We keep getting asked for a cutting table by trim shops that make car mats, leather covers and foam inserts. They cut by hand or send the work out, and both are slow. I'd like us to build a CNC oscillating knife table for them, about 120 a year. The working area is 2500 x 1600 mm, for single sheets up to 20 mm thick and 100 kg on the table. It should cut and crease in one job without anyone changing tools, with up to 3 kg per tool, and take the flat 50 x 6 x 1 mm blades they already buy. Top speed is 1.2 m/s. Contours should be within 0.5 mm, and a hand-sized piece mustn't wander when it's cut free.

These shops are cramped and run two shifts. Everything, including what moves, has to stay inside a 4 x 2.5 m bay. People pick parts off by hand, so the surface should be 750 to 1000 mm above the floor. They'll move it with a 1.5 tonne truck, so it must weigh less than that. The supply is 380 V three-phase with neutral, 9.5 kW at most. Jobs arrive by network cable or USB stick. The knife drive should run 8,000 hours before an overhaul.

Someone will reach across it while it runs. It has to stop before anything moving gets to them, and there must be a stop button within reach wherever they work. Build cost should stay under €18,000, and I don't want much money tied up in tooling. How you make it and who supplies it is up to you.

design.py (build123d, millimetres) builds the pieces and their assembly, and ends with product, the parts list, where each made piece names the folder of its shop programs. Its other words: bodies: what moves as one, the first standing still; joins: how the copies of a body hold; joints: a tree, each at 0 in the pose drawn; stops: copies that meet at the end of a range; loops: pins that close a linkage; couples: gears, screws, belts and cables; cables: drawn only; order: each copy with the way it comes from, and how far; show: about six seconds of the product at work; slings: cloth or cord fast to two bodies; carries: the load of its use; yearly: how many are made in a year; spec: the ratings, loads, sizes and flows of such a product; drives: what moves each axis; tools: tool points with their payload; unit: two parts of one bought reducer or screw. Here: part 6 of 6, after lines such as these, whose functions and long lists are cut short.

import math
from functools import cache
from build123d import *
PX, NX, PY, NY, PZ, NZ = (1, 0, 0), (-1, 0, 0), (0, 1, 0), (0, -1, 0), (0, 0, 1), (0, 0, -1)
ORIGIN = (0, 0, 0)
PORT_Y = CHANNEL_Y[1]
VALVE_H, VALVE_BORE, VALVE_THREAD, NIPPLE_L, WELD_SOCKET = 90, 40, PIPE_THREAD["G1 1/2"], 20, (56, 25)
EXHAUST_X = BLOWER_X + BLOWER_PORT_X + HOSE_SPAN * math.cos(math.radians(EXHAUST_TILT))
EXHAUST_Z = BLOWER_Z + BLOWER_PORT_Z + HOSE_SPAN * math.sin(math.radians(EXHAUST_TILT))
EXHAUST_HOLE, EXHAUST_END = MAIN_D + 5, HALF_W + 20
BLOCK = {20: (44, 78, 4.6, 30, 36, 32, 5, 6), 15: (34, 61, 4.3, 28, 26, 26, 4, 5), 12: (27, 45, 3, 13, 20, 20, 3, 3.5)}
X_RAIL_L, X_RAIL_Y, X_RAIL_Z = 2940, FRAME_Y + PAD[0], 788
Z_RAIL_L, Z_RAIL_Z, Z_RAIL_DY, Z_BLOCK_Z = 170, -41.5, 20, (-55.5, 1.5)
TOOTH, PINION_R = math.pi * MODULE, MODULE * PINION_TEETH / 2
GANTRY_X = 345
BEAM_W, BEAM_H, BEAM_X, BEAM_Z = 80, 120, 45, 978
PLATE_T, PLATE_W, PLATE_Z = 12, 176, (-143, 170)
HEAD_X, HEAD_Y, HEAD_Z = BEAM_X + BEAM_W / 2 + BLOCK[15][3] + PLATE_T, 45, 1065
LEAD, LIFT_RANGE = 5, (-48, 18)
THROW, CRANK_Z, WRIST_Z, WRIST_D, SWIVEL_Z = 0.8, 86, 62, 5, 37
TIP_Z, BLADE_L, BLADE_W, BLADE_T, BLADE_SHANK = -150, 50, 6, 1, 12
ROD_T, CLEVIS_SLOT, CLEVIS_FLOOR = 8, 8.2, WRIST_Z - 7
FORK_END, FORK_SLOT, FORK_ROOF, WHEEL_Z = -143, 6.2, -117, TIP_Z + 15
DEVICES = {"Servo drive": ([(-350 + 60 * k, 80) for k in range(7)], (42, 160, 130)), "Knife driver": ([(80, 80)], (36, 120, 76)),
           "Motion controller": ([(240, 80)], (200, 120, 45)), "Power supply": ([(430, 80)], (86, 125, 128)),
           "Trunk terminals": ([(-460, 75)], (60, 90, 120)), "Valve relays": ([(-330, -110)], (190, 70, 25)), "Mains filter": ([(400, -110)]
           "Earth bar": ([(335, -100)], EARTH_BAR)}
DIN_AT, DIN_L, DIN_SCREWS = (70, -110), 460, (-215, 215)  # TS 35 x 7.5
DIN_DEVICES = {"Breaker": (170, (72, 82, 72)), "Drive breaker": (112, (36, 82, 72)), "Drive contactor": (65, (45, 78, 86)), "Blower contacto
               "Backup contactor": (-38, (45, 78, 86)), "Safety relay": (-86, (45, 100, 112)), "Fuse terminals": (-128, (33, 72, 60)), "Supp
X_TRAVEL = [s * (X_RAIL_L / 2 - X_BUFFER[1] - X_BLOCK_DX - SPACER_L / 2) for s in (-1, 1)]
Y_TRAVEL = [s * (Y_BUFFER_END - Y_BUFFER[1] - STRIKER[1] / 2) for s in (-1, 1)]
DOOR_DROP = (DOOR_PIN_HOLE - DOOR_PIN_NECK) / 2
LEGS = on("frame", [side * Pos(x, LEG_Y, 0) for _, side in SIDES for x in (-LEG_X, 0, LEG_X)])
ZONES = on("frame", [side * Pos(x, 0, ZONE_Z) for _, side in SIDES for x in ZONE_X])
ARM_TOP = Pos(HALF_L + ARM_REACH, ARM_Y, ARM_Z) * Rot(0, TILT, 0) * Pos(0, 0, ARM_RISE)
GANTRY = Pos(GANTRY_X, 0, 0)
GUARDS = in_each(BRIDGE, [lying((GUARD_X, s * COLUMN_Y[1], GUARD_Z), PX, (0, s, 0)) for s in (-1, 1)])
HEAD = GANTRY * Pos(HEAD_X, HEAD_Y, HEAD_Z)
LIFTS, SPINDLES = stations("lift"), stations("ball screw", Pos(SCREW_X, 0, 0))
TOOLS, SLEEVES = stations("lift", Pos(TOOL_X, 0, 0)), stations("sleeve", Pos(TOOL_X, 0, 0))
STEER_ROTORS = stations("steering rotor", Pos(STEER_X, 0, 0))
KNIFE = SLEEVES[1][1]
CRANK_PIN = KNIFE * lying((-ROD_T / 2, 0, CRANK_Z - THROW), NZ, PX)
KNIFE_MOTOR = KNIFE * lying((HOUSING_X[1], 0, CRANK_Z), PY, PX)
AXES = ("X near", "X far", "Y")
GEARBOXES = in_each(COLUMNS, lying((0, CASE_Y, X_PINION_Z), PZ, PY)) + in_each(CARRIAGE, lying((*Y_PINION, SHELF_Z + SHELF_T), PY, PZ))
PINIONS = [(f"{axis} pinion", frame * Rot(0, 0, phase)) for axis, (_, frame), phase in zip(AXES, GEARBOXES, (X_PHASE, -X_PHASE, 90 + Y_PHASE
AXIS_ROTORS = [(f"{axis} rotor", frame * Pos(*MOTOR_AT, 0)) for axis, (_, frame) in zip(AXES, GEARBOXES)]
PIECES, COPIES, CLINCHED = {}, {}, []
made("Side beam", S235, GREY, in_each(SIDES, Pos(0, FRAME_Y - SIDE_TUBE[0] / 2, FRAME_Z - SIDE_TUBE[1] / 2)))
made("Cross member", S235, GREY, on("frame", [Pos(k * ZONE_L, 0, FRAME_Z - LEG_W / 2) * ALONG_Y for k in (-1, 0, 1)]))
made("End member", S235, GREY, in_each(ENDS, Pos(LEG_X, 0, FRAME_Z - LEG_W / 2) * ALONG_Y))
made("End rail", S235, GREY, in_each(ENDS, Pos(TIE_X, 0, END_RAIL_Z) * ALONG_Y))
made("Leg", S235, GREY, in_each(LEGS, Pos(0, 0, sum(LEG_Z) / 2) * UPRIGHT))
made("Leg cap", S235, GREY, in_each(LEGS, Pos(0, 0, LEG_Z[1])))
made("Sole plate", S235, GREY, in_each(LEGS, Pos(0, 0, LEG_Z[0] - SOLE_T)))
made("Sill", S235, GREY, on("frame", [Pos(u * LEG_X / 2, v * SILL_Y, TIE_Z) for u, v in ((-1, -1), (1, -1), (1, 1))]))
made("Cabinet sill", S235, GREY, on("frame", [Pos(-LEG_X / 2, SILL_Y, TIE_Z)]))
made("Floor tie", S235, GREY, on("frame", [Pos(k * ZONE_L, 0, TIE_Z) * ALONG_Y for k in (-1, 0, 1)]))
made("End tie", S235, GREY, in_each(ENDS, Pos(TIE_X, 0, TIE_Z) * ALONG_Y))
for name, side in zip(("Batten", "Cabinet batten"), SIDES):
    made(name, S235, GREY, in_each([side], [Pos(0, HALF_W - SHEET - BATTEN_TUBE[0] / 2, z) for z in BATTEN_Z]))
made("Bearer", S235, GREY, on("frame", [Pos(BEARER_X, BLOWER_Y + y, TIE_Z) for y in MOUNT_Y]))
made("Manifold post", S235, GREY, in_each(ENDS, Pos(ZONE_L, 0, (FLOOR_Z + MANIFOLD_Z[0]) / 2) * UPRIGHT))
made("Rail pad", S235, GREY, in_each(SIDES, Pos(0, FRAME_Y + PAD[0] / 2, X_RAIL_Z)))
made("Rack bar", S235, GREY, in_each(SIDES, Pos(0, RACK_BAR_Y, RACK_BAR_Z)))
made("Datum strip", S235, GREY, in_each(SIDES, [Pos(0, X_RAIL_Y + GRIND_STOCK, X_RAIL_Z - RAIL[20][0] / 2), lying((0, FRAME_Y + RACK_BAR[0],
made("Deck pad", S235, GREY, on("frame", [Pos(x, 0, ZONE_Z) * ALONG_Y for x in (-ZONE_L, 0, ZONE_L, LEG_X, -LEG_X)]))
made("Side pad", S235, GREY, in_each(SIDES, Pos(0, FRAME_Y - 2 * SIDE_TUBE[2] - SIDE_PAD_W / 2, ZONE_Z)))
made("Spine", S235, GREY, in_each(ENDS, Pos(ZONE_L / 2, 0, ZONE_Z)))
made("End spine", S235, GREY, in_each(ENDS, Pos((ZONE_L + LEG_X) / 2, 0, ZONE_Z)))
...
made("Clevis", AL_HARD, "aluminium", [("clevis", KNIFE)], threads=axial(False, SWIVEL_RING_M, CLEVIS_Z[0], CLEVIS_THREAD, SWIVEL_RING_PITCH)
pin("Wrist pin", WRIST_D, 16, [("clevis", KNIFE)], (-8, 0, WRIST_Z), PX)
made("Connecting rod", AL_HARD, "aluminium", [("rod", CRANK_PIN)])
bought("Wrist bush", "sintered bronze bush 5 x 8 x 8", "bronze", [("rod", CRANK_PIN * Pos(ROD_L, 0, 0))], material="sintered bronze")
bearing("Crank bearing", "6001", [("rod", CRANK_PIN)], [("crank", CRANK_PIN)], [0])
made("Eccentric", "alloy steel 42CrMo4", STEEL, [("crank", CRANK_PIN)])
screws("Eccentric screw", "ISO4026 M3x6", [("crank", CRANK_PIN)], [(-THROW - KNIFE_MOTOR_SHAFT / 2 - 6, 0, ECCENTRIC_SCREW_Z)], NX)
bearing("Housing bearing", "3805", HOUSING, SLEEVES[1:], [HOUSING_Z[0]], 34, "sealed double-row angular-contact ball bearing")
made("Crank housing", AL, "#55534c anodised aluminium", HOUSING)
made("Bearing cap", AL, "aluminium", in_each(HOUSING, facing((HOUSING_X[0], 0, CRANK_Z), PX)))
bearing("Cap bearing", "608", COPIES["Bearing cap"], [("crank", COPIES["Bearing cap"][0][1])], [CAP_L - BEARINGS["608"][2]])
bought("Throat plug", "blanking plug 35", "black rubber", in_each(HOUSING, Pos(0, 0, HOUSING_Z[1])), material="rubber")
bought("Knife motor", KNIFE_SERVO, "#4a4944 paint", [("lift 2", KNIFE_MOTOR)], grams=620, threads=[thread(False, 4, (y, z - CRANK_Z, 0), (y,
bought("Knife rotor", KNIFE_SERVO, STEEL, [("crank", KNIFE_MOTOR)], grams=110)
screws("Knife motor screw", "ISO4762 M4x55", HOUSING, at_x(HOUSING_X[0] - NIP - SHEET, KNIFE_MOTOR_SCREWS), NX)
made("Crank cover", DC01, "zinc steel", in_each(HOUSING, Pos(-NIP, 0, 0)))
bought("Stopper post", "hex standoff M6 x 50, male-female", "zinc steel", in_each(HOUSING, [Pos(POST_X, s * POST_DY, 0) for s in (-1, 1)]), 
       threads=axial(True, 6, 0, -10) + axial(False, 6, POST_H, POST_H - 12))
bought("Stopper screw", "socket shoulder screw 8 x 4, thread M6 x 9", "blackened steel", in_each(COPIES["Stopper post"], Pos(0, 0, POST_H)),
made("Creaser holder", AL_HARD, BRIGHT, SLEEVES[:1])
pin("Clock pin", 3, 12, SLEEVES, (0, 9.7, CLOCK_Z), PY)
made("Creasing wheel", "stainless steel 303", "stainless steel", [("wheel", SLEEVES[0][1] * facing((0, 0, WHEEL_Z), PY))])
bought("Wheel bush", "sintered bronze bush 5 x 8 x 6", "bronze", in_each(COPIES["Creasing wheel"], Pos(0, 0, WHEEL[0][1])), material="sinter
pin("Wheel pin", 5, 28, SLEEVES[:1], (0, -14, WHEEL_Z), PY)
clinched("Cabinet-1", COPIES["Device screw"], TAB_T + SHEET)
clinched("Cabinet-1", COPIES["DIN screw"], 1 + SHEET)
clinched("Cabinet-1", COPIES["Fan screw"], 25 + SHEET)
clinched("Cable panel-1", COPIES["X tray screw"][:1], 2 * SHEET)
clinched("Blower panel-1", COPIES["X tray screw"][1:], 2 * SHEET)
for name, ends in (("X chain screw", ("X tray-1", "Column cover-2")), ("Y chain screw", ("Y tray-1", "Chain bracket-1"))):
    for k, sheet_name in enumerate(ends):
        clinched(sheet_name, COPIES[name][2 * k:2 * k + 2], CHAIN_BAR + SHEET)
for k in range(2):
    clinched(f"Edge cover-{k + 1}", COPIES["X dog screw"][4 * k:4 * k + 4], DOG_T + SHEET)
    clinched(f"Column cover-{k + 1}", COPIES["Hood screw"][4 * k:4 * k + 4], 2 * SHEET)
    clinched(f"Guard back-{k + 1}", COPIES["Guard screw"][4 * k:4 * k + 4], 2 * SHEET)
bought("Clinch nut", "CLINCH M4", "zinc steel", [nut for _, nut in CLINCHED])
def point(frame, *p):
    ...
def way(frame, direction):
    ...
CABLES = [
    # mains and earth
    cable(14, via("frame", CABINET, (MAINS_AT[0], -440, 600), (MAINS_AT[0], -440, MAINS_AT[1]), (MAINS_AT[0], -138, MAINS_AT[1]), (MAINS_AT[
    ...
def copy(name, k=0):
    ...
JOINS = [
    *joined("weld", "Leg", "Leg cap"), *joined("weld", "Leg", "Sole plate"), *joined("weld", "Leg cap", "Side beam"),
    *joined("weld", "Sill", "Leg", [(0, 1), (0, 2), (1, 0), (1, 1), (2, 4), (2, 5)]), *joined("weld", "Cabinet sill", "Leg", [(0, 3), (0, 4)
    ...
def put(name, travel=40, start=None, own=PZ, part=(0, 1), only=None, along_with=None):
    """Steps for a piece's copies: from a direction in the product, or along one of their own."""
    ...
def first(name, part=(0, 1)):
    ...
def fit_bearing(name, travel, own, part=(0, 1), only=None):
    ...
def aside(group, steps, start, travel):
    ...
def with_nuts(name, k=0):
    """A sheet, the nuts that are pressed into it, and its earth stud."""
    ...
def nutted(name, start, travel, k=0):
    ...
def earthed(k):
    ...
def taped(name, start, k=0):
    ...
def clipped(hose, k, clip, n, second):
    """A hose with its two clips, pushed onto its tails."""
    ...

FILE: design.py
def gearbox(k):
    one, out = (k, 3), way(GEARBOXES[k][1], PZ)
    lid = [{"put": [copy("Axis motor", k), copy("Axis rotor", k)]}, *put("Motor pulley", 40, own=NZ, part=one), *put("Motor pulley screw", 15, part=one),
           *put("Gear lid", 45, own=NZ, part=one), *put("Nut bar", 40, own=NZ, part=one), *put("Axis motor screw", 110, part=one)]
    return aside(f"{AXES[k]} gearbox", [
        *first("Gear case", one), *put("Bearing neck", 20, own=NZ, part=one), *put("Neck screw", 45, part=one), *put("Lid dowel", 30, part=one),
        *fit_bearing("Neck bearing", 20, NZ, one), *put("Pinion shaft", 100, own=NZ, part=one),
        {"put": [copy("Pulley key", k)], "path": [[5 * v for v in way(PINIONS[k][1], PX)], [40 * v for v in out]]},
        *put("Gear pulley", 40, part=one), *put("Axis belt", 40, part=one), *aside(f"{AXES[k]} lid", lid, out, 45), *put("Lid screw", 110, part=one),
        *put("Wave washer", 20, part=one), *fit_bearing("Lid bearing", 20, PZ, one), *put("Shaft washer", 15, part=one), *put("Shaft screw", 20, part=one)], out, 110) + put("Case bolt", 150, part=one)


def lift(k):
    one = (k, 2)
    slide = aside(f"slide {k + 1}", [*first("Slide plate", one), *put("Holder dowel", 20, PX, part=one)], PX, 30)
    holder = aside(f"holder {k + 1}", [
        *first("Tool holder", one), *put("Steering motor", 100, NZ, part=one, along_with="Steering rotor"), *put("Steering motor nut", 10, part=one), *put("Steering motor screw", 90, part=one),
        *fit_bearing("Sleeve bearing", 80, PZ, only=[2 * k]), *put("Outer spacer", 80, part=one), *fit_bearing("Sleeve bearing", 30, PZ, only=[2 * k + 1]),
        *put("Sleeve keeper", 30, part=one), *put("Sleeve keeper screw", 30, part=one), *put("Steering sleeve", 130, NZ, part=one),
        *put("Sleeve pulley", 50, part=one), *put("Sleeve nut", 30, part=one), *put("Sleeve nut screw", 20, part=one), *put("Sleeve pulley screw", 20, part=one),
        *put("Steering belt", 50, part=one), *put("Steering pulley", 40, part=one), *put("Steering pulley screw", 40, part=one),
        *put("Index sensor", 20, part=one), *put("Index screw", 25, part=one)], PX, 120)
    return [*put("Z block", 150, PZ, part=one), *slide, *put("Z block screw", 20, part=one), *holder, *put("Holder screw", 40, part=one),
            *put("Ball screw", 180, part=one, along_with="Ball nut"), *put("Ball nut screw", 100, part=one)]


HEAD_STEPS = [
    *first("Carriage plate"), *put("Bar dowel", 25, PX, only=[0, 3]), *put("Y sensor", 60), *put("Y sensor nut", 25), *put("Striker", 40, NX), *put("Striker screw", 25),
    *put("Y block", 20, NX), *put("Y block screw", 25), *put("Z rail", 20), *put("Z rail screw", 25), *put("Gearbox shelf", 20, NX), *put("Shelf screw", 30),
    *put("Foot bar", 20, PX), *put("Foot bar screw", 50), *fit_bearing("Foot bearing", 20, PZ), *lift(0), *lift(1),
    *put("Thrust bar", 130), *put("Bar dowel", 130, only=[1, 4]), *put("Thrust bar screw", 130), *fit_bearing("Thrust bearing", 50, PZ), *put("Thrust keeper", 40), *put("Thrust keeper screw", 40), *put("Thrust nut", 40),
    *put("Z sensor", 70), *put("Z sensor nut", 25), *put("Coupling", 30), *put("Motor bar", 70), *put("Bar dowel", 30, only=[2, 5]), *put("Motor bar screw", 30),
    *put("Lift motor", 60, along_with="Lift rotor"), *put("Lift motor screw", 125),
    *put("Coupling screw", 30), *put("Laser cross", 90, NZ), *put("Laser screw", 15),
    *aside("junction", [*with_nuts("Chain bracket"), *put("Standoff", 20, NZ), *put("Junction board", 30), *put("Board screw", 30)], NX, 20),
    *put("Bracket screw", 15)]
GANTRY_STEPS = [
    *first("Beam"), *put("Y rail", 20), *put("Y rail screw", 35), *put("Y rack", 20), *put("Y rack screw", 30), *nutted("Y tray", NX, 20), *put("Y tray screw", 20), *put("Beam bush", 15),
    *put("Beam earth bar", 20), *put("Earth bar screw", 25), *put("Beam dowel", 25, NZ), *put("Beam shoe", 20, NZ), *put("Beam screw", 80), *put("End plate", 20, NZ), *put("Shoe dowel", 30), *put("Shoe bolt", 40),
    *put("Light eye", 50, only=[2, 3]), *put("Light eye nut", 30, only=[2, 3]), *put("Block spacer", 20, own=NZ), *put("X block", 20, own=NZ), *put("X block washer", 10), *put("X block screw", 80),
    *put("Eye bracket", 20, NY, only=[0]), *put("Eye bracket", 20, PY, only=[1]), *put("Eye bracket screw", 20), *put("Front eye", 20), *put("Front eye screw", 25),
    *put("X sensor", 70), *put("X sensor nut", 25), *put("Sensor hub", 30), *put("Hub screw", 35), *aside("head", HEAD_STEPS, PY, 1150),
    *put("Y dog", 25), *put("Y dog screw", 20), *put("Buffer block", 35), *put("Buffer block screw", 40), *put("Y buffer", 15)]
ROD_STEPS = [*first("Connecting rod"), *put("Wrist bush", 15), *fit_bearing("Crank bearing", 15, PZ), *put("Eccentric", 15), *put("Eccentric screw", 15)]
PLUNGER_STEPS = [*first("Knife shaft"), *fit_bearing("Swivel bearing", 15, PZ), *put("Swivel washer", 10), *put("Swivel screw", 15), *put("Clevis", 25), *put("Swivel ring", 160, NZ),
                 *aside("rod", ROD_STEPS, PZ, 20), *put("Wrist pin", 25, NX)]
KNIFE_STEPS = [
    *first("Knife barrel"), *put("Guide bush", 30, NZ, only=[0]), *put("Guide bush", 60, only=[1]), *put("Clock pin", 20, only=[1]), *put("Tool collar", 40, only=[1]),
    *fit_bearing("Housing bearing", 30, PZ), *put("Crank housing", 30), *aside("plunger", PLUNGER_STEPS, PZ, 240), *put("Guide key", 40, NX), *put("Knife motor", 60, along_with="Knife rotor"),
    *aside("bearing cap", [*first("Bearing cap"), *fit_bearing("Cap bearing", 15, PZ)], NX, 20), *put("Crank cover", 20, NX), *put("Knife motor screw", 70), *put("Throat plug", 15),
    *put("Blade clamp", 20, NZ), *put("Clamp screw", 15), *put("Blade", 25, NZ), *put("Blade screw", 20), *put("Nose cap", 80, NZ), *put("Nose screw", 15)]
CREASER_STEPS = [*first("Creaser holder"), *put("Clock pin", 20, only=[0]), *aside("creasing wheel", [*first("Creasing wheel"), *put("Wheel bush", 15)], NZ, 40), *put("Wheel pin", 40)]
CABINET_STEPS = [
    *with_nuts("Cabinet"), *put("Fan", 30), *put("Fan screw", 45), *put("Grommet", 15, only=[0, 1]),
    *[step for name in DEVICES for step in put(name, 300)], *put("Device screw", 300),
    *aside("switchgear", [*first("DIN rail"), *[step for name in DIN_DEVICES for step in put(name, DIN_L, own=NX)]], PY, 300), *put("DIN screw", 300)]
ARM_STEPS = [*first("Console arm"), *put("Arm socket", 70, NX), *put("Arm flange", 20, NX, only=[0]), *put("Arm flange", 50, only=[1]), *put("Arm bush", 20)]
DESK_UP = way(ARM_TOP, PZ)
CONSOLE_STEPS = [*first("Console"), *put("Touch screen", 50), *put("Screen screw", 90), *put("Stop button", 60, only=[2]), *put("Push button", 60), *put("Operator nut", 90, only=[2, 3, 4])]
COVER_STEPS = [*first("Head back"), *put("Head front", 20), *put("Head chain side", 20, NY), *put("Head side", 20, PY), *put("Head trim", 20, NY, only=[0]), *put("Head trim", 20, PY, only=[1]),
               *put("Knife socket", 30, NX), *put("Knife socket nut", 20)]


def column(k):
    one, out = (k, 2), way(GUARDS[k][1], PZ)
    arm = [*first("Guard arm", one), *put("Stop button", 60, only=[k]), *put("Operator nut", 50, only=[k]), *put("Guard trim", 20, out, part=one)]
    cover = with_nuts("Column cover", k) + (put("Grommet", 15, only=[3]) if k else [])
    return [*aside(f"column {k + 1}", cover, out, 140), *put("Column trim", 20, PX, part=one), *put("Motor hood", 40, out, part=one), *put("Hood screw", 15, part=one),
            *nutted("Guard back", out, 20, k), *put("Guard bolt", 35, part=one), *put("Guard bush", 15, part=one), *put("Light eye", 50, only=[k]), *put("Light eye nut", 50, only=[k]),
            *aside(f"guard arm {k + 1}", arm, out, 90), *put("Guard screw", 12, part=one)]


ORDER = [
    *first("Leg"), *put("Sole plate", 20, NZ), *put("Sill", 520), *put("Cabinet sill", 520), *put("Floor tie", 520), *put("End tie", 520), *put("Bearer", 520), *put("Leg cap", 20),
    *put("Batten", 20, own=PY), *put("Cabinet batten", 20, PY), *put("Manifold post", 480, PZ), *put("Manifold", 250), *put("Manifold cap", 20), *put("Manifold spigot", 20), *put("Weld socket", 20),
    *put("Side beam", 20), *put("End rail", 200), *put("End member", 130), *put("Cross member", 130),
    *put("Rail pad", 80, own=PY), *put("Rack bar", 80, own=PY), *put("Datum strip", 60, own=PY), *put("Deck pad", 20), *put("Side pad", 30), *put("Spine", 50), *put("End spine", 50),
    *[step for k in range(len(LEGS)) for step in aside(f"foot {k + 1}", [*first("Foot", (k, len(LEGS))), *put("Foot nut", 80, PZ, only=[k])], NZ, 70)],
    *put("Relief valve", 30), *put("Blower mount", 20), *put("Blower", 620), *put("Blower screw", 30), *put("Filter", 30), *put("Silencer", 300, PY), *put("Silencer screw", 30),
    *clipped("Suction hose", 0, "Hose clip", 0, NZ), *clipped("Exhaust hose", 0, "Hose clip", 2, NZ), *put("Zone valve", 250),
    *[step for k in range(len(ZONES)) for step in clipped("Zone hose", k, "Zone hose clip", 2 * k, PZ)],
    *aside("cabinet", CABINET_STEPS, PY, 320), *put("Cabinet screw", 20), *put("Mains gland", 20), *put("Mains gland nut", 20), *earthed(len(EARTHED)), *put("Cable bush", 90),
    *[step for k in range(len(ZONES)) for step in aside(f"zone {k + 1}", [{"put": [copy("Zone plate", k)]}, *put("Riser", 20, NZ, only=[k])], PZ, 80)], *put("Zone screw", 30), *put("Zone skin", 20),
    *put("X rail", 80), *put("X rail screw", 80), *put("X rack", 60), *put("X rack screw", 60),
    *aside("cable panel", [*with_nuts("Cable panel"), *put("Grommet", 15, only=[2]), *put("Isolator", 20, own=NZ), *put("Isolator handle", 20),
                           *put("Data socket", 60), *put("Operator nut", 50, only=[5])], PY, 100),
    *put("Door pin", 15), {"group": "cabinet door", "steps": [*with_nuts("Cabinet door"), *put("Door handle", 20), *put("Handle screw", 20)]},
    {"put": ["@cabinet door"], "path": [[0, 0, DOOR_DROP], [0, 100, 0]]},
    *put("Side panel", 100, own=PY), *nutted("Blower panel", PY, 100), *put("Exhaust bush", 30), *put("Side panel screw", 20),
    *[step for name in ("Rear side trim", "Front side trim") for k, side in enumerate((NY, PY)) for step in taped(name, side, k)],
    *nutted("X tray", PY, 20), *put("X tray screw", 20),
    *aside("gantry", GANTRY_STEPS, PX, 1500), *gearbox(0), *gearbox(1), *gearbox(2),
    *put("X stop", 80, own=PY), *put("X stop bolt", 80), *put("X buffer", 15), *put("Y stop", 40), *put("Buffer", 60), *put("Y buffer screw", 45),
    *nutted("Edge cover", PX, 3000), *nutted("Edge cover", PX, 3000, 1), *put("Edge screw", 15), *put("X dog", 40), *put("X dog screw", 40),
    *put("Front panel", 60, own=PX), *put("Rear panel", 60, own=PX), *put("End panel screw", 20), *taped("End trim", PX),
    *[step for k, end in enumerate((PX, NX)) for step in aside(f"band {k + 1}", [*first("Band", (k, 2)), *put("Band cap", 20, end, part=(k, 2))], end, 100)], *put("Band screw", 15),
    *put("Felt", 3100, PX), *aside("console arm", ARM_STEPS, PX, 40), *put("Arm screw", 25), *put("Console floor", 130), *put("Desk flange screw", 20),
    *aside("console", CONSOLE_STEPS, DESK_UP, 130), *put("Console screw", 15), *column(0), *column(1),
    # the chains are laid link by link into their trays
    {"put": ["X chain-1"], "in_place": "threaded"}, *put("X chain screw", 15), {"put": ["Y chain-1"], "in_place": "threaded"}, *put("Y chain screw", 15),
    *aside("head cover", COVER_STEPS, PZ, 260), *put("Head screw", 20), *put("Stopper post", 20),
    *aside("creaser", CREASER_STEPS, PZ, 220), *put("Tool collar", 60, only=[0]), *aside("knife", KNIFE_STEPS, PZ, 220), *put("Stopper screw", 70), *put("Knife plug", 20),
    *[step for mat in ("Black mat", "Mat offcut", "Purple mat", "Tan mat") for step in put(mat, 20)],
]


# ================================================================ product
def hinge(name, carrier, frame, moves=None, **more):
    return {"name": name, "type": "hinge", "on": carrier, "moves": moves or name, "at": point(frame, *ORIGIN), "axis": way(frame, PZ), **more}


def slide(name, carrier, moves, frame, axis, span):
    return {"name": name, "type": "slide", "on": carrier, "moves": moves, "at": point(frame, *ORIGIN), "axis": list(axis), "range": list(span)}


BODIES = {"frame": []}
for piece, places in COPIES.items():
    for number, (body_name, _) in enumerate(places):
        BODIES.setdefault(body_name, []).append(copy(piece, number))

X_RANGE, Y_RANGE = [end - GANTRY_X for end in X_TRAVEL], [end - HEAD_Y for end in Y_TRAVEL]
ROLL = math.degrees(1 / PINION_R)  # degrees of a pinion for 1 mm
AXIS_FORCE, LIFT_FORCE, STEER_TORQUE = 250, 360, 0.9  # 1.27 N m x 4 / 18 mm; 0.32 N m on 5 mm of lead; 0.32 N m x 3; each less its losses

product = {
    "name": "CNC oscillating-knife cutting table 2500 x 1600",
    "yearly": 120,
    "pieces": PIECES,
    "bodies": BODIES,
    "joins": JOINS,
    "joints": [
        slide("X", "frame", "gantry", GANTRY * Pos(0, 0, X_RAIL_Z), PX, X_RANGE),
        slide("Y", "gantry", "carriage", HEAD * Pos(-PLATE_T - BLOCK[15][3], 0, BEAM_Z - HEAD_Z), PY, Y_RANGE),
        *[slide(f"Z{k + 1}", "carriage", body, frame * Pos(0, 0, sum(Z_BLOCK_Z) / 2), PZ, LIFT_RANGE) for k, (body, frame) in enumerate(LIFTS)],
        *[hinge(f"C{k + 1}", f"lift {k + 1}", frame, body) for k, (body, frame) in enumerate(SLEEVES)],
        hinge("oscillation", "lift 2", KNIFE_MOTOR, "crank"),
        hinge("big end", "crank", CRANK_PIN, "rod"),
        slide("stroke", "sleeve 2", "knife", KNIFE, PZ, (0, 2 * THROW)),
        hinge("swivel", "knife", KNIFE * Pos(0, 0, SWIVEL_Z), "clevis"),
        hinge("wheel", "sleeve 1", COPIES["Creasing wheel"][0][1]),
        *[hinge(body, carrier, frame) for shafts in (PINIONS, AXIS_ROTORS) for (body, frame), (carrier, _) in zip(shafts, GEARBOXES)],
        *[hinge(body, "carriage", frame) for body, frame in SPINDLES],
        *[hinge(body, f"lift {k + 1}", frame) for k, (body, frame) in enumerate(STEER_ROTORS)],
    ],
    "loops": [{"between": ["rod", "clevis"], "at": point(KNIFE, ROD_T / 2 - 0.5, 0, WRIST_Z), "axis": list(PX)}],
    "couples": [
        *[{"follows": PINIONS[k][0], "drive": AXES[k][0], "ratio": sense * ROLL, "between": [copy("Pinion shaft", k), rack]}
          for k, (sense, rack) in enumerate(((1, "X rack-1"), (-1, "X rack-2"), (1, "Y rack-1")))],
        *[{"follows": AXIS_ROTORS[k][0], "drive": PINIONS[k][0], "between": [copy("Motor pulley", k), copy("Gear pulley", k)], "belt": copy("Axis belt", k)} for k in range(3)],
        *[{"follows": SPINDLES[k][0], "drive": f"Z{k + 1}", "ratio": -360 / LEAD, "between": [copy("Ball screw", k), copy("Ball nut", k)], "unit": True} for k in range(2)],
        *[{"follows": STEER_ROTORS[k][0], "drive": f"C{k + 1}", "between": [copy("Steering pulley", k), copy("Sleeve pulley", k)], "belt": copy("Steering belt", k)} for k in range(2)],
    ],
    "stops": [{"joint": "X", "at": X_RANGE[0], "between": ["Block spacer-3", "X buffer-3"]}, {"joint": "X", "at": X_RANGE[1], "between": ["Block spacer-4", "X buffer-4"]},
              *[{"joint": "Y", "at": end, "between": ["Striker-1", copy("Y buffer", k)]} for k, end in enumerate(Y_RANGE)],
              *[{"joint": f"Z{k + 1}", "at": end, "between": [copy("Slide plate", k), bar]} for k in range(2) for end, bar in zip(LIFT_RANGE, ("Foot bar-1", "Thrust bar-1"))]],
    "slings": [["X chain-1", "frame", "gantry"], ["Y chain-1", "gantry", "carriage"]],
    "drives": [
        *[{"joint": AXES[k][0], "by": [copy("Axis motor", k), copy("Axis rotor", k)], "rated": AXIS_FORCE, "peak": 3 * AXIS_FORCE, "speed": 1200, "brake": False} for k in range(3)],
        *[{"joint": f"Z{k + 1}", "by": [copy("Lift motor", k), copy("Lift rotor", k)], "rated": LIFT_FORCE, "peak": 3 * LIFT_FORCE, "speed": 250, "brake": True} for k in range(2)],
        *[{"joint": f"C{k + 1}", "by": [copy("Steering motor", k), copy("Steering rotor", k)], "rated": STEER_TORQUE, "peak": 3 * STEER_TORQUE, "speed": 6000, "brake": False} for k in range(2)],
        {"joint": "oscillation", "by": ["Knife motor-1", "Knife rotor-1"], "rated": 0.08, "peak": 0.2, "speed": 108000, "brake": False},
    ],
    "tools": [{"on": "Knife barrel-1", "at": point(KNIFE, 0, 0, TIP_Z), "payload_kg": 3}, {"on": "Creaser holder-1", "at": point(SLEEVES[0][1], 0, 0, WHEEL_Z - 15), "payload_kg": 3}],
    "cables": CABLES,
    "order": ORDER,
    "carries": [{"on": ["Felt-1"], "newtons": 1000}],
    "show": [
        {"move": {"X": 60, "Y": -420, "C2": 90}, "seconds": 0.7},
        {"move": {"Z2": -46.8, "oscillation": 720}, "seconds": 0.3},
        {"move": {"Y": 560, "oscillation": 3600}, "seconds": 1.1, "steady": True},
        {"move": {"C2": 0, "oscillation": 3960}, "seconds": 0.2},
        {"move": {"X": 260, "oscillation": 5040}, "seconds": 0.4, "steady": True},
        {"move": {"C2": -90, "oscillation": 5400}, "seconds": 0.2},
        {"move": {"Y": -420, "oscillation": 8280}, "seconds": 1.1, "steady": True},
        {"move": {"Z2": 0, "Z1": -40, "C1": 90, "X": 160, "Y": -340}, "seconds": 0.4},
        {"move": {"Y": 400, "wheel": -2830}, "seconds": 0.7, "steady": True},
        {"move": {"Z1": 0}, "seconds": 0.2},
        {"move": {"X": -1300, "Y": 0, "C1": 0, "C2": 0}, "seconds": 1.3},
    ],
    "spec": {"grams": 1100000, "volts": 380, "watts": 9500, "size": [3299, 2266, 1315],
             "flows": [{"of": "air", "bar": 0.2, "bore": VALVE_BORE, "in": point(ZONES[-1][1], 0, PORT_Y, -10), "out": [round(EXHAUST_X), EXHAUST_END - 10, round(EXHAUST_Z)]}]},
}
